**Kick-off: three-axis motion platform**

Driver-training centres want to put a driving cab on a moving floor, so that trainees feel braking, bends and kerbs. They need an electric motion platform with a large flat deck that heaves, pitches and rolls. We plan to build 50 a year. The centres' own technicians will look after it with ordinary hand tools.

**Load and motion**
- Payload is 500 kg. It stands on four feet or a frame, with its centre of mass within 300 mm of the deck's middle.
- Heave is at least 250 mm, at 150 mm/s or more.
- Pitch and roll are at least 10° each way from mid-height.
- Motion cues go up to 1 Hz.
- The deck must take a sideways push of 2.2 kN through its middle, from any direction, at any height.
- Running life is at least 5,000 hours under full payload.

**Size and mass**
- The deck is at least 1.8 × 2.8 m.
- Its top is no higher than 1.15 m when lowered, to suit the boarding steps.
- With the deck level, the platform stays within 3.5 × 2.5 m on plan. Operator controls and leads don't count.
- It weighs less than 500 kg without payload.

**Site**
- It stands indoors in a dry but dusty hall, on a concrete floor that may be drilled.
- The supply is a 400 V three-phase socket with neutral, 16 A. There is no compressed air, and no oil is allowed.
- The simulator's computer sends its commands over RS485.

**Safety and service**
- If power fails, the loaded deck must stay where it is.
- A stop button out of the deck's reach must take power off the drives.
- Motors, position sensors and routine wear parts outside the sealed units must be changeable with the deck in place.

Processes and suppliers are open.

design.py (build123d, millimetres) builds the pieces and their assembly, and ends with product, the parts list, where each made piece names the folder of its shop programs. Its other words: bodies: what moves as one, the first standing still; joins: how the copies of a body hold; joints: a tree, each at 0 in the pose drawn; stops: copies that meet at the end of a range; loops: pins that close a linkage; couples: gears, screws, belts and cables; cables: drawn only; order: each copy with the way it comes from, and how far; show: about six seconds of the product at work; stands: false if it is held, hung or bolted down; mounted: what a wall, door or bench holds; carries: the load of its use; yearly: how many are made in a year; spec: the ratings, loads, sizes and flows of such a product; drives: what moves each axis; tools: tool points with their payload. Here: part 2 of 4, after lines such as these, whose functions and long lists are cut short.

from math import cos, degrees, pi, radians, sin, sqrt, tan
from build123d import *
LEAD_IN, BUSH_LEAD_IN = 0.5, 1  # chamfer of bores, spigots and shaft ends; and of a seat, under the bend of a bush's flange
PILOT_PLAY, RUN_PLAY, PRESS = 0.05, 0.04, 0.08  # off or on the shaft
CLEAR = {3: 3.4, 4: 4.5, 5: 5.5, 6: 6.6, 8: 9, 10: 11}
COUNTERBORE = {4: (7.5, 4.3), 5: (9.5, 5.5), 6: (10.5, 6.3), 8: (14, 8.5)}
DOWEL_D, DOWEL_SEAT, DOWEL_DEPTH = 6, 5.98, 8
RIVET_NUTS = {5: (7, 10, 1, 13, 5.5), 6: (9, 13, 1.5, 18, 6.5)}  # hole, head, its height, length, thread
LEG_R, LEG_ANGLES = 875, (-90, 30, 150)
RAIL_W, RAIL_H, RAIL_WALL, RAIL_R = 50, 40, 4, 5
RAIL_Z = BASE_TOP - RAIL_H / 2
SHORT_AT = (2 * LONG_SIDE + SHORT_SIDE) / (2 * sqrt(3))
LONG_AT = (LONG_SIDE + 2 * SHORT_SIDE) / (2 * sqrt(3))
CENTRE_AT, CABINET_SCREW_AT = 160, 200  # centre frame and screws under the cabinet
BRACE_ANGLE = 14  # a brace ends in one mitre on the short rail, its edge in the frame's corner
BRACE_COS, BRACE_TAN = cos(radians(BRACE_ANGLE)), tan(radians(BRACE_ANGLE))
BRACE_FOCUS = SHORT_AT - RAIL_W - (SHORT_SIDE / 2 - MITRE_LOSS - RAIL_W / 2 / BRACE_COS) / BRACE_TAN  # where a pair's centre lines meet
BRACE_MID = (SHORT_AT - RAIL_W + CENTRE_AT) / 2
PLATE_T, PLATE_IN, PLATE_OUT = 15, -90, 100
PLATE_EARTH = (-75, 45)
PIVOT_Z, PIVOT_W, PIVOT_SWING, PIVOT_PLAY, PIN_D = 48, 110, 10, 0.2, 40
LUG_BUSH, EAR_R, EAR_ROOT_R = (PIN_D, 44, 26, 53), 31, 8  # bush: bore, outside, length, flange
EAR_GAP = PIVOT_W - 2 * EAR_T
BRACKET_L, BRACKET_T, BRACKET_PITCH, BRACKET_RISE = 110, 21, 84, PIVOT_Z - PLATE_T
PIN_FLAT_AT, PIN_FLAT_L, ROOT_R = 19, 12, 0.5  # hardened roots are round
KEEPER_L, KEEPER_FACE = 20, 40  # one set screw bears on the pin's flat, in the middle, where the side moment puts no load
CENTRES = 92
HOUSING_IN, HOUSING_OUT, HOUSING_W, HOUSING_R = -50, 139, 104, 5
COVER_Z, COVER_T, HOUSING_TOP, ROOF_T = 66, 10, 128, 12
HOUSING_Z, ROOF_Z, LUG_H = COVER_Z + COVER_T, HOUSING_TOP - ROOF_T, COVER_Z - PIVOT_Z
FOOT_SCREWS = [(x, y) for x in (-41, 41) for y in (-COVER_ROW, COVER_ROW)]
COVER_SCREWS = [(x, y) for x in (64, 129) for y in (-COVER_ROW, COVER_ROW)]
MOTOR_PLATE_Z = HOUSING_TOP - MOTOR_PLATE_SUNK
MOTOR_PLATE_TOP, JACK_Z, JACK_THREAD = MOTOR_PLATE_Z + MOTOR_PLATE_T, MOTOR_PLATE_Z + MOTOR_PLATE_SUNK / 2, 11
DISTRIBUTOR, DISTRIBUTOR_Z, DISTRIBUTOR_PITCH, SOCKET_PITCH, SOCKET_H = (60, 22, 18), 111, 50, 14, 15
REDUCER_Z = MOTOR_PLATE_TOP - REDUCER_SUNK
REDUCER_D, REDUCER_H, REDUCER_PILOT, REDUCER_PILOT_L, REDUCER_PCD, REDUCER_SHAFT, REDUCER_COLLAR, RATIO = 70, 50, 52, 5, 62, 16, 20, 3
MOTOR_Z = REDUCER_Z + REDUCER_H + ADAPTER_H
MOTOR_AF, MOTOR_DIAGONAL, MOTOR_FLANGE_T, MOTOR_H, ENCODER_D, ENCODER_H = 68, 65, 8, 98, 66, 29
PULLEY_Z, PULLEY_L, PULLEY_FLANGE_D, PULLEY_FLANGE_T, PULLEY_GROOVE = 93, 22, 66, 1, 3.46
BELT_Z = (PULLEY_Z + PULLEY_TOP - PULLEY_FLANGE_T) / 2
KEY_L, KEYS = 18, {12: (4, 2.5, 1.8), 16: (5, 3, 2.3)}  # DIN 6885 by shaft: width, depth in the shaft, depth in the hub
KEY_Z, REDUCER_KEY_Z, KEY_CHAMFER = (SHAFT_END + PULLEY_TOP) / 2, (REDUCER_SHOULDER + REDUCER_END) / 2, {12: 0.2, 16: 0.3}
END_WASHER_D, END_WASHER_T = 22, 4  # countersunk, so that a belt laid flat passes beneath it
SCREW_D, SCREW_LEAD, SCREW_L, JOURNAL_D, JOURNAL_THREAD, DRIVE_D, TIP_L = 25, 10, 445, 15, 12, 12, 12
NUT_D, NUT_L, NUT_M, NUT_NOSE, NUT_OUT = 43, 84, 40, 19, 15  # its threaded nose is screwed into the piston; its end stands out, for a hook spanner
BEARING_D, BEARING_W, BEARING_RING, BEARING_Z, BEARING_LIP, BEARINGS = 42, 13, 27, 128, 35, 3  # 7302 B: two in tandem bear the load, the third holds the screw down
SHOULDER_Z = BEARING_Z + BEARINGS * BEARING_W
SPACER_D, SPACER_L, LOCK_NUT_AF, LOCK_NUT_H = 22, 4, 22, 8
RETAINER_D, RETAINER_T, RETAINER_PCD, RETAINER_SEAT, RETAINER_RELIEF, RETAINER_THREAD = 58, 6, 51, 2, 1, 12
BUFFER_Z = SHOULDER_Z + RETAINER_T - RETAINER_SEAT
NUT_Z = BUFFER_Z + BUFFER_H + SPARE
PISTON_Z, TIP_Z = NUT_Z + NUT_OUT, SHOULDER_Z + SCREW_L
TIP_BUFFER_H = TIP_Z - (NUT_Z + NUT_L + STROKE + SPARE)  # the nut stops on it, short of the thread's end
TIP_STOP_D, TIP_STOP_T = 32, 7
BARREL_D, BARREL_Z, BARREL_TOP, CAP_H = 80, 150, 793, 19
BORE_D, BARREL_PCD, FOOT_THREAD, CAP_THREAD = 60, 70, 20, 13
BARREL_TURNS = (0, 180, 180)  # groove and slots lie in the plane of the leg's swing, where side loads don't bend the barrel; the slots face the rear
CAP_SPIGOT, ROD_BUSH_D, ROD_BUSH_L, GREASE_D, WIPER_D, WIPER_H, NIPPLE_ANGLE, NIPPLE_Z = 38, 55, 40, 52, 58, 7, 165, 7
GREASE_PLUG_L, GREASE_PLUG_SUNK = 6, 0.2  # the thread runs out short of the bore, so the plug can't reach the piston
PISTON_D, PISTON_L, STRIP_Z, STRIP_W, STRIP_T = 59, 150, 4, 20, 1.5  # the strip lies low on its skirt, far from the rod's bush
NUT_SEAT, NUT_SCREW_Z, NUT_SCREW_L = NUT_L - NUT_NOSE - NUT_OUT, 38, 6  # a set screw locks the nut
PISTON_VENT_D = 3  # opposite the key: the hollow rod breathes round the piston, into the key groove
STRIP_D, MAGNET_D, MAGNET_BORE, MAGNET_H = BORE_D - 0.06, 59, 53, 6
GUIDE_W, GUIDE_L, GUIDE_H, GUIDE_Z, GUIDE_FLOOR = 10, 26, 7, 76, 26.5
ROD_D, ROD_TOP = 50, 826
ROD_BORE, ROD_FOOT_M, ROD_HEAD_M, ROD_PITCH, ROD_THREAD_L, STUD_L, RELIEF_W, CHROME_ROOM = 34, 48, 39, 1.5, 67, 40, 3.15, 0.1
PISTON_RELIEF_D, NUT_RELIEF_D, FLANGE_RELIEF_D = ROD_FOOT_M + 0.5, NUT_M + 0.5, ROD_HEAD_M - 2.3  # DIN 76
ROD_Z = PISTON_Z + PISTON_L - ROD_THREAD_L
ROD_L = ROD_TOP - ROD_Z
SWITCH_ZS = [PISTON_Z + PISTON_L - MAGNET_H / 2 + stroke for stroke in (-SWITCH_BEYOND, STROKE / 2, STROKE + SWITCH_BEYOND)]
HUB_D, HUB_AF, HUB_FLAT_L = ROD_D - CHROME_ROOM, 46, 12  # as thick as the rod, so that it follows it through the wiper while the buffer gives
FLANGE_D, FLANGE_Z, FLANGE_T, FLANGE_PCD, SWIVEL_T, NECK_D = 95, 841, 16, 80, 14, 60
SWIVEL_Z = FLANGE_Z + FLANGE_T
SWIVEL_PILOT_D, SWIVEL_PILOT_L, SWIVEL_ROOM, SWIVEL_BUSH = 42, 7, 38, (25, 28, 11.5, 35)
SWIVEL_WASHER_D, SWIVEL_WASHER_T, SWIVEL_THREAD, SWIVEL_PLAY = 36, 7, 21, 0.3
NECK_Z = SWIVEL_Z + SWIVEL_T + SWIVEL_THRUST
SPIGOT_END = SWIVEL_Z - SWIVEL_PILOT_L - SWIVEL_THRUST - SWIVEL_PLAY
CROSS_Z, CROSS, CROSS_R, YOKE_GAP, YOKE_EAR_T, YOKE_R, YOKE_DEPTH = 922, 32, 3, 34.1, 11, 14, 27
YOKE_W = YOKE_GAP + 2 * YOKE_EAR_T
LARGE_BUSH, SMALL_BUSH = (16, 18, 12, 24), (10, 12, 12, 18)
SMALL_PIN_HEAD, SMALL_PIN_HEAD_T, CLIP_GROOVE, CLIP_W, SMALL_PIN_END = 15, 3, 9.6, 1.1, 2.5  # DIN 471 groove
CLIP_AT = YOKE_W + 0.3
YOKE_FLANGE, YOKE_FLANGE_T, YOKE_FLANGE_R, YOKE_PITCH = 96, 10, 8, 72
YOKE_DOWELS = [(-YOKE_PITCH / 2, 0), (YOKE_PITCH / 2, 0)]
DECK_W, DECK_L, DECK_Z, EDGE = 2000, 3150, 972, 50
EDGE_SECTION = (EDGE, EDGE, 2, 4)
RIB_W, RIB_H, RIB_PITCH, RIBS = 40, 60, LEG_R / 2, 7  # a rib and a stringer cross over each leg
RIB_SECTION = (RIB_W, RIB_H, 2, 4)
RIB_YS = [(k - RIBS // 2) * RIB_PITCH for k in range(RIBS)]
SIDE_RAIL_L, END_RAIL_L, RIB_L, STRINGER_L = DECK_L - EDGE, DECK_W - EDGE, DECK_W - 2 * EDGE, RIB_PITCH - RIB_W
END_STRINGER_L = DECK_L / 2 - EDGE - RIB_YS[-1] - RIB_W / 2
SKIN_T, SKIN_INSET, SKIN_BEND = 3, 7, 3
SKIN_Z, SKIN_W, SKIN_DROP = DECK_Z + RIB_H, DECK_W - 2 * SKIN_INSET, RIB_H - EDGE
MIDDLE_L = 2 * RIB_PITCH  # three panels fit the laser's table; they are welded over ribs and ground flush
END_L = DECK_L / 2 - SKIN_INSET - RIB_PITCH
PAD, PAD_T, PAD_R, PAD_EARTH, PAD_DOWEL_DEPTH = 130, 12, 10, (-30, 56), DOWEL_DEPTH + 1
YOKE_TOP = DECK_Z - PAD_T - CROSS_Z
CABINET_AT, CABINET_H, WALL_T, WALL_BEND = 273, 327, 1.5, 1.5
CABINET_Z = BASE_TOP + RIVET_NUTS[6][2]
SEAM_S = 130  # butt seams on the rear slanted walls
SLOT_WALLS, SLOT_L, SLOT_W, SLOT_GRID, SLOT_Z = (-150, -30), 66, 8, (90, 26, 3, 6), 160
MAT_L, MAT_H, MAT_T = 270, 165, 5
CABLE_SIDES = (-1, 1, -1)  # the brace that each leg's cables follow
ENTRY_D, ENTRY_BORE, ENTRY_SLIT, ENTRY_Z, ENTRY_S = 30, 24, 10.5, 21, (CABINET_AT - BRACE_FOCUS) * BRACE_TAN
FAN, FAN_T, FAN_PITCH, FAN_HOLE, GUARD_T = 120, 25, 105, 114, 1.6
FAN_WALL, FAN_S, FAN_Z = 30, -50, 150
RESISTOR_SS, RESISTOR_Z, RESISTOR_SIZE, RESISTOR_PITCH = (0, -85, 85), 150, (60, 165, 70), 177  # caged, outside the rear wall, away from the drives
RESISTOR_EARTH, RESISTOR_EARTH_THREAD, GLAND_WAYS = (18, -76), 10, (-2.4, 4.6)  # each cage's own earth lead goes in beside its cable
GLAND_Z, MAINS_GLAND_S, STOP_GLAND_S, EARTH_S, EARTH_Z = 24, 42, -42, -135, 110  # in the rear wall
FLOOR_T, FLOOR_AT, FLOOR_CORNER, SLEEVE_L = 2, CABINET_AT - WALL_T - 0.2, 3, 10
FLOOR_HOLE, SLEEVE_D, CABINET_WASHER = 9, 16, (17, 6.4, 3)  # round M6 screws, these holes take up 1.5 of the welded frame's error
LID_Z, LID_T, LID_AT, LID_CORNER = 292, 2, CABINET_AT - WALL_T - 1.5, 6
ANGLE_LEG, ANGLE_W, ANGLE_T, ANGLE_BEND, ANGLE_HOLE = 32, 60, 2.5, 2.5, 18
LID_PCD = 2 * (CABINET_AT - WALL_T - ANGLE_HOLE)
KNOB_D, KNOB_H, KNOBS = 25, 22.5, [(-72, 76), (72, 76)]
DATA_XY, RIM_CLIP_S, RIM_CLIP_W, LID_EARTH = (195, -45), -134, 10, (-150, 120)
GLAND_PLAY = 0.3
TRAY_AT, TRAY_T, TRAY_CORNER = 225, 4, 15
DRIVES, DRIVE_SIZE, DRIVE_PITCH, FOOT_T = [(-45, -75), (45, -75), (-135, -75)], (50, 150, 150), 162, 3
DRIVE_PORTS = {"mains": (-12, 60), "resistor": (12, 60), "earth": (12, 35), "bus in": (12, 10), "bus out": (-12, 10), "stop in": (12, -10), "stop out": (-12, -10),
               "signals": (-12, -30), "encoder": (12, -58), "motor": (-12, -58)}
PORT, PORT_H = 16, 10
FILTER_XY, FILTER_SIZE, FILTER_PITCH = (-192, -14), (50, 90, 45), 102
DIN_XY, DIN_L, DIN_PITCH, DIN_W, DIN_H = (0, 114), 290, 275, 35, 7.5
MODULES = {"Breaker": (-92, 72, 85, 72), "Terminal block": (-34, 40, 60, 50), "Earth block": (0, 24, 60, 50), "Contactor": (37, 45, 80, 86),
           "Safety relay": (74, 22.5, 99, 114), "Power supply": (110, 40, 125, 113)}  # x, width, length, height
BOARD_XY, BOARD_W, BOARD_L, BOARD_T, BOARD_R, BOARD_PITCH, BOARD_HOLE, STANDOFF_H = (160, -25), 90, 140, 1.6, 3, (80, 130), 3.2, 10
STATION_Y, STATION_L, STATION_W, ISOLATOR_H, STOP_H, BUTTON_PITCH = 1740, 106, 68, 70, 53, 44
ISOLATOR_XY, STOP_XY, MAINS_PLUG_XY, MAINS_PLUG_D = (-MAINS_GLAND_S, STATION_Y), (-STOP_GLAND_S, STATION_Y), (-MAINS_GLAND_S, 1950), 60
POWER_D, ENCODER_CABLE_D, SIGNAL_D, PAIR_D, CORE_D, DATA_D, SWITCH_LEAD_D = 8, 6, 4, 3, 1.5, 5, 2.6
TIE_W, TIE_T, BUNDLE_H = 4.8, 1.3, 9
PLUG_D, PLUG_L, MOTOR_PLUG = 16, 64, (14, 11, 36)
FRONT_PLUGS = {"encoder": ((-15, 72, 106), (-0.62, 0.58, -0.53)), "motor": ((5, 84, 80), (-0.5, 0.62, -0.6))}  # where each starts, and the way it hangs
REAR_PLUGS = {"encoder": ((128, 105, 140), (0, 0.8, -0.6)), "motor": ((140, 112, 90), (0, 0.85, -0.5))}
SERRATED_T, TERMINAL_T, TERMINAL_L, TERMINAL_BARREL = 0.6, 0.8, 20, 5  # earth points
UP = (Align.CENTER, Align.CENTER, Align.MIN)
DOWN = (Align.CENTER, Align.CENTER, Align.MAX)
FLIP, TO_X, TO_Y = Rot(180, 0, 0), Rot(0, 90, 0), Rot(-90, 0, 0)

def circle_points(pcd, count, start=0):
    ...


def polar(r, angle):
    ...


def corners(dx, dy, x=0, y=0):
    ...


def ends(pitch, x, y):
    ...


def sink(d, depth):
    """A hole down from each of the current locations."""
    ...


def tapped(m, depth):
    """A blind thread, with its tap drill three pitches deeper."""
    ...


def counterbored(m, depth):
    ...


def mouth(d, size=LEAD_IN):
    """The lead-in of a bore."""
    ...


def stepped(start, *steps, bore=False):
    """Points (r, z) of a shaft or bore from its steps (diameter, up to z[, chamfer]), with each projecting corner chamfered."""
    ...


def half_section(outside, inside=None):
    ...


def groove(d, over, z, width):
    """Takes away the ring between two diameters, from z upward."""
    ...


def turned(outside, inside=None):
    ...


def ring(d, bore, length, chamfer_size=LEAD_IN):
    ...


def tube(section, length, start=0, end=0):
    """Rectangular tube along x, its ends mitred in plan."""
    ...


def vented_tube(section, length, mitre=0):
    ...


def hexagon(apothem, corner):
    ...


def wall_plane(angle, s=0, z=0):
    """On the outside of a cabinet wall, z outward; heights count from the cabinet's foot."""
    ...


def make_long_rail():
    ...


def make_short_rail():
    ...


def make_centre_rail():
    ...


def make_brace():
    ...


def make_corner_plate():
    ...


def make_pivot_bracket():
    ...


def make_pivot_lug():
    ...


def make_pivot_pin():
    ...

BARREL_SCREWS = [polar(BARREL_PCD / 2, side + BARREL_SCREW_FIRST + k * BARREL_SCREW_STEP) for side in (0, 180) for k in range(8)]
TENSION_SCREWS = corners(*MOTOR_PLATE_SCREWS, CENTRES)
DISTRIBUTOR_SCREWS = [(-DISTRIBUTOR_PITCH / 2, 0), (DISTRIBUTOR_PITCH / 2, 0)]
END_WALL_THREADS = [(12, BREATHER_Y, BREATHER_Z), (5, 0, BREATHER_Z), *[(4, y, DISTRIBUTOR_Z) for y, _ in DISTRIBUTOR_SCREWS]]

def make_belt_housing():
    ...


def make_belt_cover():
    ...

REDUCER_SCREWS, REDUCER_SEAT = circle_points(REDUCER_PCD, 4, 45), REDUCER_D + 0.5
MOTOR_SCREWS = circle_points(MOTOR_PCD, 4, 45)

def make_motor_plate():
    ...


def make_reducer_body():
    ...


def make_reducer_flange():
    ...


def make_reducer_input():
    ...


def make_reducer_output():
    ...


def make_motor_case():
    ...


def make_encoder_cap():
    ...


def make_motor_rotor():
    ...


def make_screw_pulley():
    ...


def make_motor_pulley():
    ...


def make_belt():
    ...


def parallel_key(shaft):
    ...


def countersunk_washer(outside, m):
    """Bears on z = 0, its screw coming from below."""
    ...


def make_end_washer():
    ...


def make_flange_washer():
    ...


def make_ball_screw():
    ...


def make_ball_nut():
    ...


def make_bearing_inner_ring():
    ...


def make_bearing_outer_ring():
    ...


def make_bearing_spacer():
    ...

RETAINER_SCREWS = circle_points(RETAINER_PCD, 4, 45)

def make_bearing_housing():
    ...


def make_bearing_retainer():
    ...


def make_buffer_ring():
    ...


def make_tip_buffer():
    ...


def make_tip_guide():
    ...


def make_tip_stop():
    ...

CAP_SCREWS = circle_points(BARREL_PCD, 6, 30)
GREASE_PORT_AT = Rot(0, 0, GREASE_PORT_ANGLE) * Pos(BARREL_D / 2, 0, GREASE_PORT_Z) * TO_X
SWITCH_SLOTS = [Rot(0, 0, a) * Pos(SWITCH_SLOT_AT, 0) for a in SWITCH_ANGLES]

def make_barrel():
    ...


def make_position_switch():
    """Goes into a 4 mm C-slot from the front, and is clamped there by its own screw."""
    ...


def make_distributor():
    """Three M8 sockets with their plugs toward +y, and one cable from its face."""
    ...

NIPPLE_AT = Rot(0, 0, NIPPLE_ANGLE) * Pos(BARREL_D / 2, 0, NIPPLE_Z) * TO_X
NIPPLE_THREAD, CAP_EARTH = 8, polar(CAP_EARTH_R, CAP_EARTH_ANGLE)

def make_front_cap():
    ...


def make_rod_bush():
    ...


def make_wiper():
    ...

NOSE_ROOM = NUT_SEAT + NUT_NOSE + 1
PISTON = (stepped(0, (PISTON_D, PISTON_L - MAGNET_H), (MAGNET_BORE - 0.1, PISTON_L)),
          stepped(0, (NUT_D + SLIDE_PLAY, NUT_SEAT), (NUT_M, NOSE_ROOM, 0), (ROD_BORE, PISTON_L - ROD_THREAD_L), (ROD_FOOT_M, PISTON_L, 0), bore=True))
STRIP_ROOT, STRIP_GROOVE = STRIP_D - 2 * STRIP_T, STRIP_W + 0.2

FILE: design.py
def make_piston():
    with BuildPart() as piston:
        revolve(half_section(*PISTON), Axis.Z)
        groove(STRIP_ROOT, BORE_D, STRIP_Z, STRIP_GROOVE)
        groove(ROD_BORE + 2, PISTON_RELIEF_D, PISTON_L - ROD_THREAD_L, RELIEF_W)
        groove(ROD_BORE + 2, NUT_RELIEF_D, NOSE_ROOM - RELIEF_W, RELIEF_W)
        with BuildSketch(Plane.XZ.offset(-GUIDE_FLOOR)):
            with Locations((0, GUIDE_Z)):
                SlotOverall(GUIDE_L, GUIDE_W, rotation=90)
        extrude(amount=-GUIDE_H, mode=Mode.SUBTRACT)
        with Locations(Pos(0, GUIDE_FLOOR, GUIDE_Z) * TO_Y):
            sink(4, GUIDE_FLOOR)
        with Locations(Pos(0, PISTON_D / 2, NUT_SCREW_Z) * TO_Y):
            sink(6, PISTON_D / 2)
        with Locations(Pos(0, -PISTON_D / 2, GUIDE_Z) * TO_Y * FLIP):
            sink(PISTON_VENT_D, PISTON_D / 2)
    return piston.part


def make_guide_key():
    with BuildPart() as key:
        with BuildSketch():
            SlotOverall(GUIDE_L - PILOT_PLAY, GUIDE_W - PILOT_PLAY, rotation=90)
        extrude(amount=GUIDE_H)
        with Locations((0, 0, GUIDE_H)):
            counterbored(4, GUIDE_H)
    return key.part


def make_guide_strip():
    with BuildPart() as strip:
        revolve(half_section(*ring(STRIP_D, STRIP_ROOT, STRIP_W, 0.3)), Axis.Z)
        Box(1.5, STRIP_D, STRIP_W, align=(Align.CENTER, Align.MIN, Align.MIN), mode=Mode.SUBTRACT)
    return strip.part


ROD_HEAD_THREAD = STUD_L + 5
ROD = (stepped(0, (ROD_FOOT_M, ROD_THREAD_L + 4, 1), (ROD_D - CHROME_ROOM, ROD_L, 1)), stepped(0, (ROD_BORE, ROD_L - ROD_HEAD_THREAD), (ROD_HEAD_M, ROD_L, 0), bore=True))


def make_rod():
    return turned(*ROD)


# ---------------------------------------------------------------- swivel and cross joint

HUB_L, FLANGE_TOP = FLANGE_Z - ROD_TOP, SWIVEL_Z - ROD_TOP
ROD_FLANGE = (stepped(-STUD_L, (ROD_HEAD_M, 0, 1), (HUB_D, HUB_L), (FLANGE_D, FLANGE_TOP)),
              stepped(HUB_L - 1, (SWIVEL_ROOM, FLANGE_TOP - SWIVEL_PILOT_L - 1, 0), (SWIVEL_PILOT_D, FLANGE_TOP), bore=True))
FLANGE_SCREWS = circle_points(FLANGE_PCD, 6, 30)


def make_rod_flange():
    with BuildPart() as flange:
        revolve(half_section(ROD_FLANGE[0]), Axis.Z)
        revolve(half_section(ROD_FLANGE[1]), Axis.Z, mode=Mode.SUBTRACT)
        groove(FLANGE_RELIEF_D, HUB_D, -RELIEF_W, RELIEF_W)
        with Locations((HUB_AF / 2 + HUB_D / 2, 0), (-HUB_AF / 2 - HUB_D / 2, 0)):  # spanner flats
            Box(HUB_D, HUB_D, HUB_FLAT_L, align=UP, mode=Mode.SUBTRACT)
        with Locations(*[(x, y, FLANGE_TOP) for x, y in FLANGE_SCREWS]):
            sink(CLEAR[8], FLANGE_T)
    return flange.part


SWIVEL_PLATE = (stepped(-SWIVEL_PILOT_L, (SWIVEL_PILOT_D - PILOT_PLAY, 0), (FLANGE_D, SWIVEL_T)), stepped(-SWIVEL_PILOT_L, (SWIVEL_BUSH[1], SWIVEL_T, BUSH_LEAD_IN), bore=True))


def make_swivel_plate():
    with BuildPart() as plate:
        revolve(half_section(*SWIVEL_PLATE), Axis.Z)
        with Locations(*[(x, y, SWIVEL_T) for x, y in FLANGE_SCREWS]):
            sink(8, SWIVEL_T)
    return plate.part


SWIVEL_WASHER = stepped(-SWIVEL_WASHER_T, (SWIVEL_WASHER_D, 0))


def make_swivel_washer():
    return countersunk_washer(SWIVEL_WASHER, 10)


YOKE_BLANK = stepped(SPIGOT_END - CROSS_Z, (SWIVEL_BUSH[0] - RUN_PLAY, NECK_Z - CROSS_Z), (NECK_D, YOKE_R, 0))


def ear_outline(plane, radius, root):
    """An ear that is round about the origin and runs straight to the height root."""
    with BuildSketch(plane) as ear:
        Circle(radius)
        with Locations((0, root / 2)):
            Rectangle(2 * radius, abs(root))
    return ear.sketch


def bush_seat(d, width=YOKE_W, gap=YOKE_GAP):
    """Through both ears of a fork, along z; the bushes go in from between them."""
    with BuildPart() as seat:
        Cylinder(d / 2, width)
        with Locations(Location(), FLIP):
            with Locations((0, 0, gap / 2)):
                Cone(d / 2 + BUSH_LEAD_IN, d / 2, BUSH_LEAD_IN, align=UP)
            with Locations((0, 0, width / 2)):
                Cone(d / 2, d / 2 + LEAD_IN, LEAD_IN, align=DOWN)
    return seat.part


def make_lower_yoke():
    with BuildPart() as yoke:
        extrude(ear_outline(Plane.YZ, YOKE_R, -YOKE_DEPTH), YOKE_W / 2, both=True)
        Box(YOKE_GAP, NECK_D, 4 * YOKE_DEPTH, mode=Mode.SUBTRACT)
        with Locations((0, 0, -YOKE_DEPTH)):
            Cylinder(NECK_D, 2 * NECK_D, align=DOWN)
        revolve(half_section(YOKE_BLANK), Axis.Z, mode=Mode.INTERSECT)
        add(TO_X * bush_seat(LARGE_BUSH[1]), mode=Mode.SUBTRACT)
        with Locations(Pos(0, 0, SPIGOT_END - CROSS_Z) * FLIP):
            tapped(10, SWIVEL_THREAD)
    return yoke.part


def make_upper_yoke():
    with BuildPart() as yoke:
        extrude(ear_outline(Plane.XZ, YOKE_R, YOKE_TOP), YOKE_W / 2, both=True)
        Box(NECK_D, YOKE_GAP, 4 * YOKE_TOP, mode=Mode.SUBTRACT)
        with BuildSketch(Plane.XY.offset(YOKE_TOP)):
            RectangleRounded(YOKE_FLANGE, YOKE_FLANGE, YOKE_FLANGE_R)
            with GridLocations(YOKE_PITCH, YOKE_PITCH, 2, 2):
                Circle(CLEAR[10] / 2, mode=Mode.SUBTRACT)
            with Locations(*YOKE_DOWELS):
                Circle(DOWEL_SEAT / 2, mode=Mode.SUBTRACT)
        extrude(amount=-YOKE_FLANGE_T)
        add(TO_Y * bush_seat(SMALL_BUSH[1]), mode=Mode.SUBTRACT)
    return yoke.part


def make_cross_block():
    with BuildPart() as block:
        Box(CROSS, CROSS, CROSS)
        fillet(block.edges().filter_by(Axis.X), CROSS_R)
        with Locations(Pos(CROSS / 2, 0) * TO_X):
            sink(LARGE_BUSH[0], CROSS)
            mouth(LARGE_BUSH[0])
        with Locations(Pos(0, -CROSS / 2) * TO_Y * FLIP):
            sink(SMALL_BUSH[0], CROSS)
            mouth(SMALL_BUSH[0])
    return block.part


LARGE_PIN = stepped(-YOKE_W / 2, (LARGE_BUSH[0] - RUN_PLAY, YOKE_W / 2, 1))
LARGE_PIN_HOLE = SMALL_BUSH[0] + 0.2
SMALL_PIN = stepped(-SMALL_PIN_HEAD_T, (SMALL_PIN_HEAD, 0), (SMALL_BUSH[0] - RUN_PLAY, CLIP_AT + CLIP_W + SMALL_PIN_END))


def make_large_pin():
    with BuildPart() as pin:
        revolve(half_section(LARGE_PIN), Axis.Z)
        with Locations(TO_Y):
            Cylinder(LARGE_PIN_HOLE / 2, 2 * LARGE_BUSH[0], mode=Mode.SUBTRACT)
    return pin.part


def make_small_pin():
    with BuildPart() as pin:
        revolve(half_section(SMALL_PIN), Axis.Z)
        groove(CLIP_GROOVE, SMALL_PIN_HEAD, CLIP_AT, CLIP_W)
        with Locations((0, 0, ROOT_R)):  # run-out for the grinding wheel
            Torus(SMALL_BUSH[0] / 2, ROOT_R, mode=Mode.SUBTRACT)
    return pin.part


# ---------------------------------------------------------------- deck


def make_deck_side_rail():
    return vented_tube(EDGE_SECTION, SIDE_RAIL_L, 45)


def make_deck_end_rail():
    return tube(EDGE_SECTION, END_RAIL_L, -45, 45)


def make_deck_rib():
    return tube(RIB_SECTION, RIB_L)


def make_stringer():
    return vented_tube(RIB_SECTION, STRINGER_L)


def make_end_stringer():
    return tube(RIB_SECTION, END_STRINGER_L)


SKIN_FOLD = SKIN_BEND + SKIN_T


def folded_edge(plane):
    """Section of the skin's down-turned edge, from where the bend starts."""
    with BuildSketch(plane) as edge:
        with Locations((0, -SKIN_BEND)):
            Circle(SKIN_FOLD)
            Circle(SKIN_BEND, mode=Mode.SUBTRACT)
            Rectangle(SKIN_FOLD, SKIN_FOLD, align=(Align.MIN, Align.MIN), mode=Mode.INTERSECT)
        with Locations((SKIN_BEND, -SKIN_DROP)):
            Rectangle(SKIN_T, SKIN_DROP - SKIN_BEND, align=(Align.MIN, Align.MIN))
    return edge.sketch


def deck_panel(length, closed):
    flat_w, flat_l = SKIN_W - 2 * SKIN_FOLD, length - SKIN_FOLD * closed
    with BuildPart() as panel:
        Box(flat_w, flat_l, SKIN_T, align=(Align.CENTER, Align.MIN, Align.MIN))
        extrude(folded_edge(Plane((flat_w / 2, flat_l, 0), (1, 0, 0), (0, -1, 0))), flat_l, dir=(0, -1, 0))
        extrude(folded_edge(Plane((-flat_w / 2, 0, 0), (-1, 0, 0), (0, 1, 0))), flat_l, dir=(0, 1, 0))
        if closed:
            extrude(folded_edge(Plane((-flat_w / 2, flat_l, 0), (0, 1, 0), (1, 0, 0))), flat_w, dir=(1, 0, 0))
    return panel.part


def make_deck_middle_panel():
    return deck_panel(MIDDLE_L, False)


def make_deck_end_panel():
    return deck_panel(END_L, True)


def make_joint_pad():
    with BuildPart() as pad:
        with BuildSketch():
            RectangleRounded(PAD, PAD, PAD_R)
            with GridLocations(YOKE_PITCH, YOKE_PITCH, 2, 2):
                Circle(10 / 2, mode=Mode.SUBTRACT)
            with Locations(PAD_EARTH):
                Circle(5 / 2, mode=Mode.SUBTRACT)
        extrude(amount=PAD_T)
        with Locations(*[Pos(*p) * FLIP for p in YOKE_DOWELS]):
            sink(DOWEL_D, PAD_DOWEL_DEPTH)
    return pad.part


# ---------------------------------------------------------------- cabinet

ENTRIES = [(a, side * ENTRY_S, ENTRY_Z) for a, side in zip(LEG_ANGLES, CABLE_SIDES)]
FAN_SCREWS = corners(FAN_PITCH, FAN_PITCH, FAN_S, FAN_Z)
RESISTOR_SCREWS = [p for s in RESISTOR_SS for p in ends(RESISTOR_PITCH, s, RESISTOR_Z)]
FRONT_HOLES = [(*ENTRIES[0], ENTRY_D)]  # wall, s, z, diameter
FRONT_SLOTS = [(a, SLOT_Z, SLOT_L, SLOT_GRID) for a in SLOT_WALLS]  # wall, z, length, pattern
BACK_HOLES = [*[(*entry, ENTRY_D) for entry in ENTRIES[1:]], (FAN_WALL, FAN_S, FAN_Z, FAN_HOLE), *[(FAN_WALL, s, z, CLEAR[4]) for s, z in FAN_SCREWS],
              *[(90, s, z, RIVET_NUTS[5][0]) for s, z in RESISTOR_SCREWS], *[(90, s, GLAND_Z, 20 + GLAND_PLAY) for s in (*RESISTOR_SS, MAINS_GLAND_S)],
              (90, STOP_GLAND_S, GLAND_Z, 16 + GLAND_PLAY), (90, EARTH_S, EARTH_Z, CLEAR[5])]


def cabinet_wall(keep, holes, slots=()):
    seam = [wall_plane(30, -SEAM_S).from_local_coords((0, 0, out)) for out in (-30, 30)]
    with BuildPart() as wall:
        with BuildSketch():
            add(hexagon(CABINET_AT, WALL_BEND + WALL_T))
            add(hexagon(CABINET_AT - WALL_T, WALL_BEND), mode=Mode.SUBTRACT)
            right = [(2 * CABINET_AT, -2 * CABINET_AT), (seam[1].X, seam[1].Y), (seam[0].X, seam[0].Y)]
            Polygon(*right, *[(-x, y) for x, y in right[::-1]], align=None, mode=keep)
        extrude(amount=CABINET_H)
        for angle, s, z, d in holes:
            with Locations(wall_plane(angle, s, z)):
                sink(d, WALL_T)
        for angle, z, length, pattern in slots:
            with BuildSketch(wall_plane(angle, 0, z)):
                with GridLocations(*pattern):
                    SlotOverall(length, SLOT_W)
            extrude(amount=-WALL_T, mode=Mode.SUBTRACT)
    return wall.part


def make_cabinet_front():
    return cabinet_wall(Mode.INTERSECT, FRONT_HOLES, FRONT_SLOTS)


def make_cabinet_back():
    return cabinet_wall(Mode.SUBTRACT, BACK_HOLES)


def hex_plate(apothem, corner, thickness, holes):
    with BuildPart() as plate:
        with BuildSketch():
            add(hexagon(apothem, corner))
            for d, points in holes:
                with Locations(*points):
                    Circle(d / 2, mode=Mode.SUBTRACT)
        extrude(amount=thickness)
    return plate.part


FLOOR_SCREWS = [tuple(Vector(CABINET_SCREW_AT, side * (CABINET_SCREW_AT - BRACE_FOCUS) * BRACE_TAN).rotate(Axis.Z, a))[:2] for a in LEG_ANGLES for side in (-1, 1)]
LID_SCREWS = circle_points(LID_PCD, 3, -90)
FLOOR_HOLES = [(FLOOR_HOLE, FLOOR_SCREWS)]
LID_HOLES = [(CLEAR[6], LID_SCREWS + KNOBS), (12 + GLAND_PLAY, [DATA_XY]), (CLEAR[5], [LID_EARTH])]
UNIT_SCREWS = [p for xy in DRIVES for p in ends(DRIVE_PITCH, *xy)] + ends(FILTER_PITCH, *FILTER_XY)
DIN_SCREWS = [(DIN_XY[0] + x, DIN_XY[1]) for x in (-DIN_PITCH / 2, DIN_PITCH / 2)]
BOARD_SCREWS = corners(*BOARD_PITCH, *BOARD_XY)
TRAY_THREADS = [(4, UNIT_SCREWS + DIN_SCREWS), (3, BOARD_SCREWS)]


def make_cabinet_floor():
    return hex_plate(FLOOR_AT, FLOOR_CORNER, FLOOR_T, FLOOR_HOLES)


def make_cabinet_lid():
    return hex_plate(LID_AT, LID_CORNER, LID_T, LID_HOLES)


def make_drive_plate():
    return hex_plate(TRAY_AT, TRAY_CORNER, TRAY_T, FLOOR_HOLES + TRAY_THREADS)


def make_lid_bracket():
    with BuildPart() as bracket:
        with BuildSketch(Plane.XZ) as section:
            Polygon((0, 0), (-ANGLE_LEG, 0), (-ANGLE_LEG, -ANGLE_T), (-ANGLE_T, -ANGLE_T), (-ANGLE_T, -ANGLE_LEG), (0, -ANGLE_LEG), align=None)
            fillet(section.vertices().sort_by_distance((-ANGLE_T, -ANGLE_T, 0))[0], ANGLE_BEND)
            fillet(section.vertices().sort_by_distance((0, 0, 0))[0], ANGLE_BEND + ANGLE_T)
        extrude(amount=ANGLE_W / 2, both=True)
        with Locations((-ANGLE_HOLE, 0)):
            sink(RIVET_NUTS[5][0], ANGLE_T)
    return bracket.part


def make_filter_mat():
    with BuildPart() as mat:
        with BuildSketch():
            RectangleRounded(MAT_L, MAT_H, MAT_T)
        extrude(amount=MAT_T)
    return mat.part


def make_controller_board():
    with BuildPart() as board:
        with BuildSketch():
            RectangleRounded(BOARD_W, BOARD_L, BOARD_R)
            with GridLocations(*BOARD_PITCH, 2, 2):
                Circle(BOARD_HOLE / 2, mode=Mode.SUBTRACT)
        extrude(amount=BOARD_T)
    return board.part


# ---------------------------------------------------------------- bought electrical parts


def footed_box(size, pitch, m=4):
    """A case on a foot with two screw holes."""
    with BuildPart() as unit:
        Box(*size, align=UP)
        Box(size[0], pitch + 10, FOOT_T, align=UP)
        with Locations(*[(x, y, FOOT_T) for x, y in ends(pitch, 0, 0)]):
            sink(CLEAR[m], FOOT_T)
    return unit.part


def make_braking_resistor():
    w, length, h = RESISTOR_SIZE
    with BuildPart() as resistor:
        add(footed_box(RESISTOR_SIZE, RESISTOR_PITCH, 5))
        with Locations((0, 0, h)), GridLocations(0, 12, 1, 12):  # the cage's louvres
            Box(w - 16, 5, 4, align=DOWN, mode=Mode.SUBTRACT)
        with Locations((*RESISTOR_EARTH, h)):
            sink(5, RESISTOR_EARTH_THREAD)
    return resistor.part


def make_servo_drive():
    w, length, h = DRIVE_SIZE
    with BuildPart() as drive:
        add(footed_box(DRIVE_SIZE, DRIVE_PITCH))
        with Locations(*[(x, y, h) for x, y in DRIVE_PORTS.values()]):  # keyed plugs in their sockets
            Box(PORT, PORT, PORT_H, align=UP)
        with Locations(*[(-w / 2, 0, z) for z in range(12, 90, 10)]):  # heat sink
            Box(20, length, 6, mode=Mode.SUBTRACT)
    return drive.part


def make_din_rail():
    with BuildPart() as rail:
        with BuildSketch(Plane.YZ):
            half = [(13.5, 0), (13.5, DIN_H - 1), (DIN_W / 2, DIN_H - 1), (DIN_W / 2, DIN_H), (12.5, DIN_H), (12.5, 1)]  # EN 60715, 35 x 7.5
            Polygon(*half, *[(-y, z) for y, z in half[::-1]], align=None)
        extrude(amount=DIN_L / 2, both=True)
        with GridLocations(DIN_PITCH, 0, 2, 1):
            Cylinder(CLEAR[4] / 2, 4, mode=Mode.SUBTRACT)
    return rail.part


def rail_module(name):
    """A device that clips on the 35 mm rail, with a shelf of terminals at each end."""
    _, w, length, h = MODULES[name]
    with BuildPart() as module:
        with BuildSketch(Plane.YZ):
            half = [(DIN_W / 2, DIN_H), (DIN_W / 2, DIN_H - 1), (DIN_W / 2 - 0.8, DIN_H - 1), (DIN_W / 2, 4), (length / 2, 4), (length / 2, h - 15), (length / 2 - 18, h - 15), (length / 2 - 18, h)]
            Polygon(*half, *[(-y, z) for y, z in half[::-1]], align=None)
        extrude(amount=w / 2, both=True)
    return module.part


def make_fan_frame():
    with BuildPart() as frame:
        with BuildSketch(Plane.XY, Plane.XY.offset(FAN_T - 4)):
            RectangleRounded(FAN, FAN, 6)
        extrude(amount=4)
        Cylinder(FAN / 2 - 0.2, FAN_T, align=UP)
        Cylinder(FAN / 2 - 2.2, FAN_T, align=UP, mode=Mode.SUBTRACT)
        Cylinder(21, 3.4, align=UP)
        with PolarLocations(0, 2):
            Box(FAN - 3, 4.4, 3.4, align=UP)
        Box(4.4, FAN - 3, 3.4, align=UP)
        with GridLocations(FAN_PITCH, FAN_PITCH, 2, 2):
            Cylinder(4.3 / 2, FAN_T, align=UP, mode=Mode.SUBTRACT)
    return frame.part


def make_fan_rotor():
    with BuildPart() as rotor:
        with Locations((0, 0, 3.5)):
            Cylinder(21, FAN_T - 4, align=UP)
        with Locations(*[Rot(0, 0, k * 360 / 7) * Pos(36, 0, 14) * Rot(40, 0, 0) for k in range(7)]):
            Box(38, 26, 1.2)
    return rotor.part


def make_fan_guard():
    with BuildPart() as guard:
        with BuildSketch():
            for r in range(FAN_HOLE // 2, 10, -7):
                Circle(r)
                Circle(r - GUARD_T, mode=Mode.SUBTRACT)
            with PolarLocations(0, 2, 45, 180):
                Rectangle(FAN_PITCH * sqrt(2), 2 * GUARD_T)
            with GridLocations(FAN_PITCH, FAN_PITCH, 2, 2):
                Circle(CLEAR[4] / 2 + GUARD_T)
                Circle(CLEAR[4] / 2, mode=Mode.SUBTRACT)
        extrude(amount=GUARD_T)
    return guard.part


def station_box(height):
    with BuildPart() as box:
        with BuildSketch():
            RectangleRounded(STATION_W, STATION_L, 5)
        extrude(amount=height)
        fillet(box.edges().group_by(Axis.Z)[-1], 2)
    return box.part

def make_isolator():
    with BuildPart() as switch:
        add(station_box(ISOLATOR_H))
        Cylinder(4, ISOLATOR_H + 12.5, align=UP)
    return switch.part


def make_isolator_handle():
    with BuildPart() as handle:
        Cylinder(20, 8, align=UP)
        Box(48, 10, 22, align=UP)
        Cylinder(4, 12, align=UP, mode=Mode.SUBTRACT)
    return handle.part


def gland(m, *cables, ways=(0,)):
    with BuildPart() as body:
        with BuildSketch():
            RegularPolygon((m + 3) / 2, 6, major_radius=False)
        extrude(amount=13)
        Cylinder((m + 2) / 2, 21, align=UP)
        fillet(body.edges().group_by(Axis.Z)[-1], 2.5)
        Cylinder(m / 2, 7, align=DOWN)
        for d, x in zip(cables, ways):
            with Locations((x, 0)):
                Cylinder(d / 2 + 0.2, 60, mode=Mode.SUBTRACT)
    return body.part


def make_entry_grommet():
    """Pushed in from outside until its tapered lip springs out behind the wall."""
    lip = [(ENTRY_D / 2 - 0.5, -WALL_T - 4), (ENTRY_D / 2 + 0.7, -WALL_T)]
    with BuildPart() as entry:
        revolve(half_section(lip + stepped(-WALL_T, (ENTRY_D, 0, 0), (ENTRY_D + 6, 2, 0)), stepped(-WALL_T - 4, (ENTRY_BORE, 2), bore=True)), Axis.Z)
        with BuildSketch():  # a skin, slit for a leg's cables side by side
            Circle(ENTRY_D / 2)
            SlotOverall(ENTRY_BORE - 0.5, ENTRY_SLIT, mode=Mode.SUBTRACT)
        extrude(amount=1)
    return entry.part


RIM_EYE_Z = 2 + DATA_D / 2


def make_rim_clip():
    """Grips the wall's edge, and holds the data cable off it."""
    with BuildPart() as clip:
        with Locations((0, 0, 2)):
            Box(RIM_CLIP_W, WALL_T + 4, 12, align=DOWN)
        with Locations(Pos(0, 0, RIM_EYE_Z) * TO_Y):
            Cylinder(DATA_D / 2 + 1.3, WALL_T + 4)
            Cylinder(DATA_D / 2 + 0.1, WALL_T + 4, mode=Mode.SUBTRACT)
        Box(RIM_CLIP_W, WALL_T, 10, align=DOWN, mode=Mode.SUBTRACT)
    return clip.part


def make_breather():
    with BuildPart() as breather:
        add(hex_socket(15, 4, 4))
        Cylinder(6.5, 7, align=UP)  # the sintered disc
        Cylinder(12 / 2, 7, align=DOWN)
        with Locations(Pos(0, 0, -7) * FLIP):
            sink(8, 12)
    return breather.part


def make_cable_tie():
    half = [(RAIL_W / 2, -RAIL_H / 2), (RAIL_W / 2, RAIL_H / 2 + 1), (9, RAIL_H / 2 + BUNDLE_H)]
    with BuildSketch() as loop:
        Polygon(*half, *[(-y, z) for y, z in half[::-1]], align=None)
        fillet(loop.vertices(), RAIL_R)
    with BuildPart() as tie:
        with BuildSketch(Plane.YZ):
            add(loop.sketch)
            offset(amount=TIE_T)
            with Locations((RAIL_W / 2 + 3, 10)):
                Rectangle(5, 8)
            add(loop.sketch, mode=Mode.SUBTRACT)
        extrude(amount=TIE_W / 2, both=True)
    return tie.part


def make_encoder_plug():
    with BuildPart() as plug:
        with BuildSketch(Plane.XZ):
            Polygon((0, 0), (4, 0), (PLUG_D / 2 - 1, 14), (PLUG_D / 2 - 1, PLUG_L - 14), (4, PLUG_L), (0, PLUG_L), align=None)
        revolve(axis=Axis.Z)
    return plug.part


def make_motor_plug():
    w, h, length = MOTOR_PLUG
    with BuildPart() as plug:
        with BuildSketch():
            RectangleRounded(w, h, 1)
        extrude(amount=length)
        with Locations((0, h / 2, length / 2)):  # the latch
            Box(4, 4, length / 2)
    return plug.part


def make_stop_box():
    """With the stop button toward -y, and a reset button."""
    with BuildPart() as box:
        add(station_box(STOP_H))
        with Locations(*ends(BUTTON_PITCH, 0, 0)):
            Cylinder(29.5 / 2, 64, align=UP)
            with Locations((0, 0, 64)):
                sink(18.1, 10)
    return box.part


def make_stop_head():
    with BuildPart() as head:
        with Locations((0, 0, 73)):
            Cylinder(20, 19, align=UP)
        fillet(head.edges().group_by(Axis.Z)[-1], 9)
        with Locations((0, 0, 73)):
            Cylinder(9, 14, align=DOWN)
    return head.part


def make_mains_plug():
    with BuildPart() as plug:
        revolve(half_section(stepped(0, (24, 24, 1), (MAINS_PLUG_D, 90, 3), (56, 127))), Axis.Z)
        with Locations((0, 0, 127)):
            sink(50, 36)
        with Locations((0, 0, 90)), PolarLocations(15.25, 5):  # IEC 60309, 16 A, five poles
            Cylinder(2.5, 35, align=UP)
    return plug.part


def make_data_plug():
    with BuildPart() as plug:
        Box(32, 38, 15, align=(Align.CENTER, Align.MIN, Align.MIN))
        with Locations((0, 38, 7.5)):  # D-sub 9
            Box(17, 12, 8.4)
    return plug.part


# ---------------------------------------------------------------- standard parts


def hex_socket(af, depth, z):
    with BuildSketch(Plane.XY.offset(z)) as socket:
        RegularPolygon(af / 2, 6, major_radius=False)
    return Solid.extrude(socket.sketch.face(), (0, 0, -depth))


def shank(m, length):
    return [(m / 2 - 0.5, -length), (m / 2, 0.5 - length)]


def cap_screw(m, length):
    head, af = {3: (5.5, 2.5), 4: (7, 3), 5: (8.5, 4), 6: (10, 5), 8: (13, 6), 10: (16, 8)}[m]
    with BuildPart() as screw:
        revolve(half_section([*shank(m, length), (m / 2, 0), (head / 2, 0), (head / 2, 0.9 * m), (0.45 * head, m)]), Axis.Z)
        add(hex_socket(af, 0.55 * m, m), mode=Mode.SUBTRACT)
    return screw.part


def flat_screw(m, length):
    with BuildPart() as screw:
        revolve(half_section([*shank(m, length), (m / 2, -0.62 * m), (1.12 * m, 0)]), Axis.Z)
        add(hex_socket({5: 3, 10: 6}[m], 0.4 * m, 0), mode=Mode.SUBTRACT)
    return screw.part


def button_screw(m, length):
    head, af = {4: (7.6, 2.5), 5: (9.5, 3)}[m]
    with BuildPart() as screw:
        revolve(half_section([*shank(m, length), (m / 2, 0), (head / 2, 0), (head / 2, 0.08 * m), (0.45 * head, 0.22 * m), (0.39 * m, 0.55 * m)]), Axis.Z)
        add(hex_socket(af, 0.35 * m, 0.55 * m), mode=Mode.SUBTRACT)
    return screw.part


def set_screw(m, length):
    with BuildPart() as screw:
        revolve(half_section(stepped(-length, (m, 0))), Axis.Z)
        add(hex_socket(m / 2, 0.6 * m, 0), mode=Mode.SUBTRACT)
    return screw.part


def hex_nut(m, af, height):
    with BuildPart() as nut:
        with BuildSketch():
            RegularPolygon(af / 2, 6, major_radius=False)
            Circle(m / 2, mode=Mode.SUBTRACT)
        extrude(amount=height)
    return nut.part


def make_fan_nut():
    with BuildPart() as nut:
        add(hex_nut(4, 7, 3.2))
        revolve(half_section(*ring(6.4, 4, 5, 0)), Axis.Z)  # the nylon insert's collar
    return nut.part


def rivet_nut(m):
    """As sold; setting folds its neck behind the wall."""
    hole, head, height, length, threaded = RIVET_NUTS[m]
    return turned(stepped(height - length, (hole - 0.1, 0, 0.4), (head, height, 0)), stepped(height - length, (m, height - length + threaded, 0), (m + 0.6, height, 0), bore=True))


def sleeve(d, bore, length):
    return turned(*ring(d, bore, length, 0))


def flanged_bush(bore, outside, length, flange):
    wall = (outside - bore) / 2
    return turned(stepped(wall - length, (outside, 0, 0.2), (flange, wall, 0)), stepped(wall - length, (bore, wall, 0.2), bore=True))


def make_circlip():
    with BuildPart() as clip:
        with BuildSketch():
            with Locations((0, 0.4)):
                Circle(6.3)
            with Locations((0, -5.5)):
                RectangleRounded(8.4, 5, 1)
            Circle(CLIP_GROOVE / 2, mode=Mode.SUBTRACT)
            Rectangle(2.4, 10, align=(Align.CENTER, Align.MAX), mode=Mode.SUBTRACT)
            with Locations((-2.7, -6.3), (2.7, -6.3)):
                Circle(0.75, mode=Mode.SUBTRACT)
        extrude(amount=1)
    return clip.part


def make_grease_nipple():
    with BuildPart() as nipple:
        revolve(half_section([*shank(6, 5.5), (3, 3), (2.45, 4.4), (2.45, 5.8), (3.25, 6.8), (3.25, 7.9), (1.6, 10.5)]), Axis.Z)
        add(hex_socket(7, 3, 3))
    return nipple.part


def make_standoff():
    with BuildPart() as standoff:
        add(hex_socket(5.5, STANDOFF_H, STANDOFF_H))
        Cylinder(3 / 2, 6, align=DOWN)
        with Locations((0, 0, STANDOFF_H)):
            sink(3, 7)
    return standoff.part


def make_lid_knob():
    with BuildPart() as knob:
        with Locations((0, 0, KNOB_H - KNOB_D / 2)):
            Sphere(KNOB_D / 2)
        sink(KNOB_D, KNOB_D)
        with Locations(FLIP):
            sink(6, 11)
    return knob.part


def make_ring_terminal():
    with BuildPart() as terminal:
        with BuildSketch():
            Circle(5)
            Rectangle(4, 10, align=(Align.CENTER, Align.MAX))
            Circle(5.3 / 2, mode=Mode.SUBTRACT)
        extrude(amount=TERMINAL_T)
        with Locations((0, -TERMINAL_L, 0)):
            Box(TERMINAL_BARREL, 11, TERMINAL_BARREL, align=(Align.CENTER, Align.MIN, Align.MIN))
    return terminal.part


# ---------------------------------------------------------------- places

LEGS = [Rot(0, 0, a) * Pos(LEG_R, 0) for a in LEG_ANGLES]  # x outward, y along the pivot
BARRELS = [leg * Rot(0, 0, turn) for leg, turn in zip(LEGS, BARREL_TURNS)]
HEADS = [Pos(*polar(LEG_R, a), CROSS_Z) for a in LEG_ANGLES]  # the cross joints stand square to the deck
PIVOT = Pos(0, 0, PIVOT_Z)
CABINET = Pos(0, 0, CABINET_Z)


def on_legs(*places):
    return [leg * place for leg in LEGS for place in places]


def on_barrels(*places):
    return [barrel * place for barrel in BARRELS for place in places]


def on_heads(*places):
    return [head * place for head in HEADS for place in places]


def spots(points, z, turn=Location(), x=0):
    return [Pos(px + x, py, z) * turn for px, py in points]


def on_wall(angle, s, z, out=0):
    return CABINET * wall_plane(angle, s, z).location * Pos(0, 0, out)


def on_brace(angle, side, reach, across=0, z=RAIL_Z):
    """On a brace's centre line, at that reach toward its leg; x runs outward along the brace."""
    return Rot(0, 0, angle) * Pos(reach, side * (reach - BRACE_FOCUS) * BRACE_TAN, z) * Rot(0, 0, side * BRACE_ANGLE) * Pos(0, side * across)


def plug_place(k, cable):
    """The plug of each motor cable hangs between the motor and the brace."""
    start, way = (REAR_PLUGS if k else FRONT_PLUGS)[cable]
    side = CABLE_SIDES[k]
    return LEGS[k] * Plane((start[0], side * start[1], start[2]), z_dir=(way[0], side * way[1], way[2])).location


END_STRINGER_Y = RIB_YS[-1] + RIB_W / 2 + END_STRINGER_L / 2
RIB_Z, EDGE_Z = DECK_Z + RIB_H / 2, DECK_Z + EDGE / 2
PISTON_AT = Pos(0, 0, PISTON_Z) * Rot(0, 0, -90)
GUIDE_AT = PISTON_AT * Pos(0, GUIDE_FLOOR, GUIDE_Z) * TO_Y
BEARINGS_AT = [Pos(0, 0, BEARING_Z + k * BEARING_W) for k in range(BEARINGS)]
BREATHER_AT, HOUSING_EARTH_AT = [Pos(HOUSING_IN, y, z) * TO_X * FLIP for _, y, z in END_WALL_THREADS[:2]]
DISTRIBUTOR_AT = Plane((HOUSING_IN, 0, DISTRIBUTOR_Z), (0, -1, 0), (-1, 0, 0)).location
SWITCHES = [slot * Pos(0, 0, z) for slot, z in zip(SWITCH_SLOTS, SWITCH_ZS)]
RIM_CLIP_AT = Pos(-RIM_CLIP_S, CABINET_AT - WALL_T / 2, CABINET_Z + CABINET_H)
MAINS_PLUG_AT = Pos(*MAINS_PLUG_XY, MAINS_PLUG_D / 2) * TO_Y
STOP_BUTTON_XY, RESET_BUTTON_XY = ends(BUTTON_PITCH, *STOP_XY)
FAN_AT = on_wall(FAN_WALL, FAN_S, FAN_Z, -WALL_T) * FLIP
RESISTORS = [on_wall(90, s, RESISTOR_Z, RIVET_NUTS[5][2]) for s in RESISTOR_SS]
*WALL_GLANDS, MAINS_GLAND_AT, STOP_GLAND_AT = [on_wall(90, s, GLAND_Z) for s in (*RESISTOR_SS, MAINS_GLAND_S, STOP_GLAND_S)]
INSIDE = Pos(0, 0, -WALL_T) * FLIP

# Earth points: a face masked from its coat, a serrated washer, and a ring terminal at each of these turns
EARTH_STUDS = {"wall": (on_wall(90, EARTH_S, EARTH_Z, -WALL_T) * Rot(0, 180, 0), (0, -90)), "lid": (Pos(*LID_EARTH, LID_Z) * FLIP, (0,))}
BONDS = {**{f"plate {n}": (leg * Pos(*PLATE_EARTH, PLATE_T), (0, 180) if n == 2 else (0,)) for n, leg in enumerate(LEGS, 1)},
         **{f"housing {n}": (leg * HOUSING_EARTH_AT, (90, 180) if n == 1 else (90,)) for n, leg in enumerate(LEGS, 1)},
         **{f"resistor {n}": (cage * Pos(*RESISTOR_EARTH, RESISTOR_SIZE[2]), (0,)) for n, cage in enumerate(RESISTORS, 1)},
         "cap": (LEGS[0] * Pos(*CAP_EARTH, BARREL_TOP + CAP_H), (-90, -45)), "pad": (HEADS[0] * Pos(*PAD_EARTH, YOKE_TOP) * FLIP, (0,))}
EARTH_POINTS = EARTH_STUDS | BONDS
TERMINALS = {(name, k): place * Pos(0, 0, SERRATED_T + k * TERMINAL_T) * Rot(0, 0, turn) for name, (place, turns) in EARTH_POINTS.items() for k, turn in enumerate(turns)}


def on_terminals(points):
    return [place * Pos(0, 0, SERRATED_T + len(turns) * TERMINAL_T) for place, turns in points.values()]


if __name__ == "__main__":

    def at(places, piece):
        return [place * piece for place in places]

    assembly = Compound(children=[
        *at([Rot(0, 0, a + 60 - 90) * Pos(0, LONG_AT - RAIL_W / 2, RAIL_Z) for a in LEG_ANGLES], make_long_rail()),  # Long rail
        *at([Rot(0, 0, a - 90) * Pos(0, SHORT_AT - RAIL_W / 2, RAIL_Z) for a in LEG_ANGLES], make_short_rail()),  # Short rail
        *at([on_brace(a, side, BRACE_MID) * Rot(90 - 90 * side, 0, 0) for a in LEG_ANGLES for side in (-1, 1)], make_brace()),  # Brace
        *at([Rot(0, 0, 60 * k - 180) * Pos(0, CENTRE_AT - RAIL_W / 2, RAIL_Z) for k in range(6)], make_centre_rail()),  # Centre rail
        *at(LEGS, make_corner_plate()),  # Corner plate
        *at(on_legs(PIVOT), make_pivot_bracket()),  # Pivot bracket
        *at(on_legs(*spots(corners(BRACKET_PITCH, BRACKET_PITCH), PLATE_T + BRACKET_T)), cap_screw(10, 35)),  # Bracket screw
        *at(on_legs(PIVOT * TO_Y), make_pivot_pin()),  # Pivot pin
        *at(on_legs(PIVOT * Pos(-PIN_FLAT_AT - KEEPER_L, 0) * TO_X * FLIP), set_screw(8, KEEPER_L)),  # Keeper screw
        *at(on_legs(PIVOT), make_pivot_lug()),  # Pivot lug
        *at(on_legs(PIVOT * Pos(0, -EAR_GAP / 2) * TO_Y, PIVOT * Pos(0, EAR_GAP / 2) * TO_Y * FLIP), flanged_bush(*LUG_BUSH)),  # Pivot bush
        *at(on_legs(*spots(FOOT_SCREWS, PIVOT_Z + EAR_ROOT_R + COUNTERBORE[8][1], FLIP)), cap_screw(8, 35)),  # Foot screw
        *at(on_legs(Pos(0, 0, COVER_Z)), make_belt_cover()),  # Belt cover
        *at(on_legs(*spots(COVER_SCREWS, COVER_Z + COUNTERBORE[5][1], FLIP)), cap_screw(5, 16)),  # Cover screw
        *at(on_legs(Pos(0, 0, HOUSING_Z)), make_belt_housing()),  # Belt housing
        *at(on_legs(DISTRIBUTOR_AT), make_distributor()),  # Switch distributor
        *at(on_legs(*[DISTRIBUTOR_AT * spot for spot in spots(DISTRIBUTOR_SCREWS, DISTRIBUTOR[2])]), cap_screw(4, 25)),  # Distributor screw
        *at(on_legs(BREATHER_AT), make_breather()),  # Breather
        *at(on_legs(Pos(CENTRES, 0, MOTOR_PLATE_Z)), make_motor_plate()),  # Motor plate
        *at(on_legs(Pos(HOUSING_OUT, 0, JACK_Z) * TO_X), cap_screw(4, 16)),  # Jack screw
        *at(on_legs(*spots(TENSION_SCREWS, MOTOR_PLATE_TOP)), sleeve(10, 5.3, 1)),  # Tension washer
        *at(on_legs(*spots(TENSION_SCREWS, MOTOR_PLATE_TOP + 1)), cap_screw(5, 30)),  # Tension screw
        *at(on_legs(*spots(REDUCER_SCREWS, MOTOR_PLATE_Z, FLIP, CENTRES)), flat_screw(5, 20)),  # Reducer screw
        *at(on_legs(Pos(CENTRES, 0, REDUCER_Z)), make_reducer_body()),  # Reducer body
        *at(on_legs(Pos(CENTRES, 0, REDUCER_Z + REDUCER_H)), make_reducer_flange()),  # Reducer flange
        *at(on_legs(Pos(CENTRES, 0, REDUCER_Z)), make_reducer_input()),  # Reducer input
        *at(on_legs(Pos(CENTRES, 0, REDUCER_Z)), make_reducer_output()),  # Reducer output
        *at(on_legs(Pos(CENTRES, 0, MOTOR_Z)), make_motor_case()),  # Motor case
        *at(on_legs(Pos(CENTRES, 0, MOTOR_Z + MOTOR_H)), make_encoder_cap()),  # Motor encoder
        *at(on_legs(Pos(CENTRES, 0, MOTOR_Z)), make_motor_rotor()),  # Motor rotor
        *at(on_legs(*spots(MOTOR_SCREWS, MOTOR_Z + MOTOR_FLANGE_T, x=CENTRES)), cap_screw(5, 20)),  # Motor screw
        *at(on_legs(Pos(CENTRES, 0, PULLEY_Z)), make_motor_pulley()),  # Motor pulley
        *at(on_legs(Pos(0, 0, PULLEY_Z)), make_screw_pulley()),  # Screw pulley
        *at(on_legs(Pos(0, 0, BELT_Z)), make_belt()),  # Belt
        *at(on_legs(Pos(CENTRES + REDUCER_SHAFT / 2 - KEYS[REDUCER_SHAFT][1], 0, REDUCER_KEY_Z) * TO_X), parallel_key(REDUCER_SHAFT)),  # Reducer key
        *at(on_legs(Pos(DRIVE_D / 2 - KEYS[DRIVE_D][1], 0, KEY_Z) * TO_X), parallel_key(DRIVE_D)),  # Screw key
        *at(on_legs(Pos(0, 0, PULLEY_Z)), make_end_washer()),  # End washer
        *at(on_legs(Pos(CENTRES, 0, PULLEY_Z)), make_flange_washer()),  # Flange washer
        *at(on_legs(Pos(0, 0, PULLEY_Z - END_WASHER_T) * FLIP), flat_screw(5, 12)),  # Short pulley screw
        *at(on_legs(Pos(CENTRES, 0, PULLEY_Z - END_WASHER_T) * FLIP), flat_screw(5, 16)),  # Long pulley screw
        *at(on_barrels(Pos(0, 0, HOUSING_TOP)), make_bearing_housing()),  # Bearing housing
        *at(on_legs(*BEARINGS_AT), make_bearing_outer_ring()),  # Bearing outer ring
        *at(on_legs(*BEARINGS_AT), make_bearing_inner_ring()),  # Bearing inner ring
        *at(on_legs(Pos(0, 0, BEARING_Z - SPACER_L)), make_bearing_spacer()),  # Bearing spacer
        *at(on_legs(Pos(0, 0, BEARING_Z - SPACER_L - LOCK_NUT_H)), hex_nut(JOURNAL_D, LOCK_NUT_AF, LOCK_NUT_H)),  # Lock nut
        *at(on_legs(Pos(0, 0, SHOULDER_Z)), make_bearing_retainer()),  # Bearing retainer
        *at(on_legs(*spots(RETAINER_SCREWS, SHOULDER_Z + RETAINER_T)), cap_screw(4, 16)),  # Retainer screw
        *at(on_legs(Pos(0, 0, BUFFER_Z)), make_buffer_ring()),  # Buffer ring
        *at(on_legs(Pos(0, 0, SHOULDER_Z)), make_ball_screw()),  # Ball screw
        *at(on_legs(Pos(0, 0, NUT_Z)), make_ball_nut()),  # Ball nut
        *at(on_barrels(PISTON_AT * Pos(0, NUT_D / 2 + NUT_SCREW_L, NUT_SCREW_Z) * TO_Y), set_screw(6, NUT_SCREW_L)),  # Nut screw
        *at(on_legs(Pos(0, 0, TIP_Z - TIP_BUFFER_H)), make_tip_buffer()),  # Tip buffer
        *at(on_legs(Pos(0, 0, TIP_Z)), make_tip_guide()),  # Tip guide
        *at(on_legs(Pos(0, 0, TIP_Z + TIP_L)), make_tip_stop()),  # Tip stop
        *at(on_legs(Pos(0, 0, TIP_Z + TIP_L + TIP_STOP_T)), cap_screw(6, 16)),  # Tip screw
        *at(on_barrels(PISTON_AT), make_piston()),  # Piston
        *at(on_barrels(GUIDE_AT), make_guide_key()),  # Guide key
        *at(on_barrels(GUIDE_AT * Pos(0, 0, GUIDE_H - COUNTERBORE[4][1])), cap_screw(4, 10)),  # Guide key screw
        *at(on_barrels(PISTON_AT * Pos(0, 0, STRIP_Z + 0.1)), make_guide_strip()),  # Guide strip
        *at(on_legs(Pos(0, 0, PISTON_Z + PISTON_L - MAGNET_H)), sleeve(MAGNET_D, MAGNET_BORE, MAGNET_H)),  # Magnet ring
        *at(on_legs(Pos(0, 0, ROD_Z)), make_rod()),  # Rod
        *at(on_barrels(Pos(0, 0, BARREL_Z)), make_barrel()),  # Barrel
        *at(on_barrels(Pos(0, 0, BARREL_Z) * GREASE_PORT_AT * Pos(0, 0, -GREASE_PLUG_SUNK)), set_screw(6, GREASE_PLUG_L)),  # Grease port screw
        *at(on_legs(*spots(BARREL_SCREWS, ROOF_Z + COUNTERBORE[6][1], FLIP)), cap_screw(6, 45)),  # Barrel screw
        *at(on_barrels(*SWITCHES), make_position_switch()),  # Position switch
        *at(on_legs(Pos(0, 0, BARREL_TOP)), make_front_cap()),  # Front cap
        *at(on_legs(*spots(CAP_SCREWS, BARREL_TOP + CAP_H - COUNTERBORE[4][1])), cap_screw(4, 25)),  # Cap screw
        *at(on_legs(Pos(0, 0, BARREL_TOP - CAP_SPIGOT)), make_rod_bush()),  # Rod bush
        *at(on_legs(Pos(0, 0, BARREL_TOP + CAP_H - WIPER_H)), make_wiper()),  # Wiper
        *at(on_legs(Pos(0, 0, BARREL_TOP) * NIPPLE_AT), make_grease_nipple()),  # Grease nipple
        *at(on_legs(Pos(0, 0, ROD_TOP)), make_rod_flange()),  # Rod flange
        *at(on_legs(*spots(FLANGE_SCREWS, FLANGE_Z, FLIP)), cap_screw(8, 30)),  # Flange screw
        *at(on_legs(Pos(0, 0, SWIVEL_Z)), make_swivel_plate()),  # Swivel plate
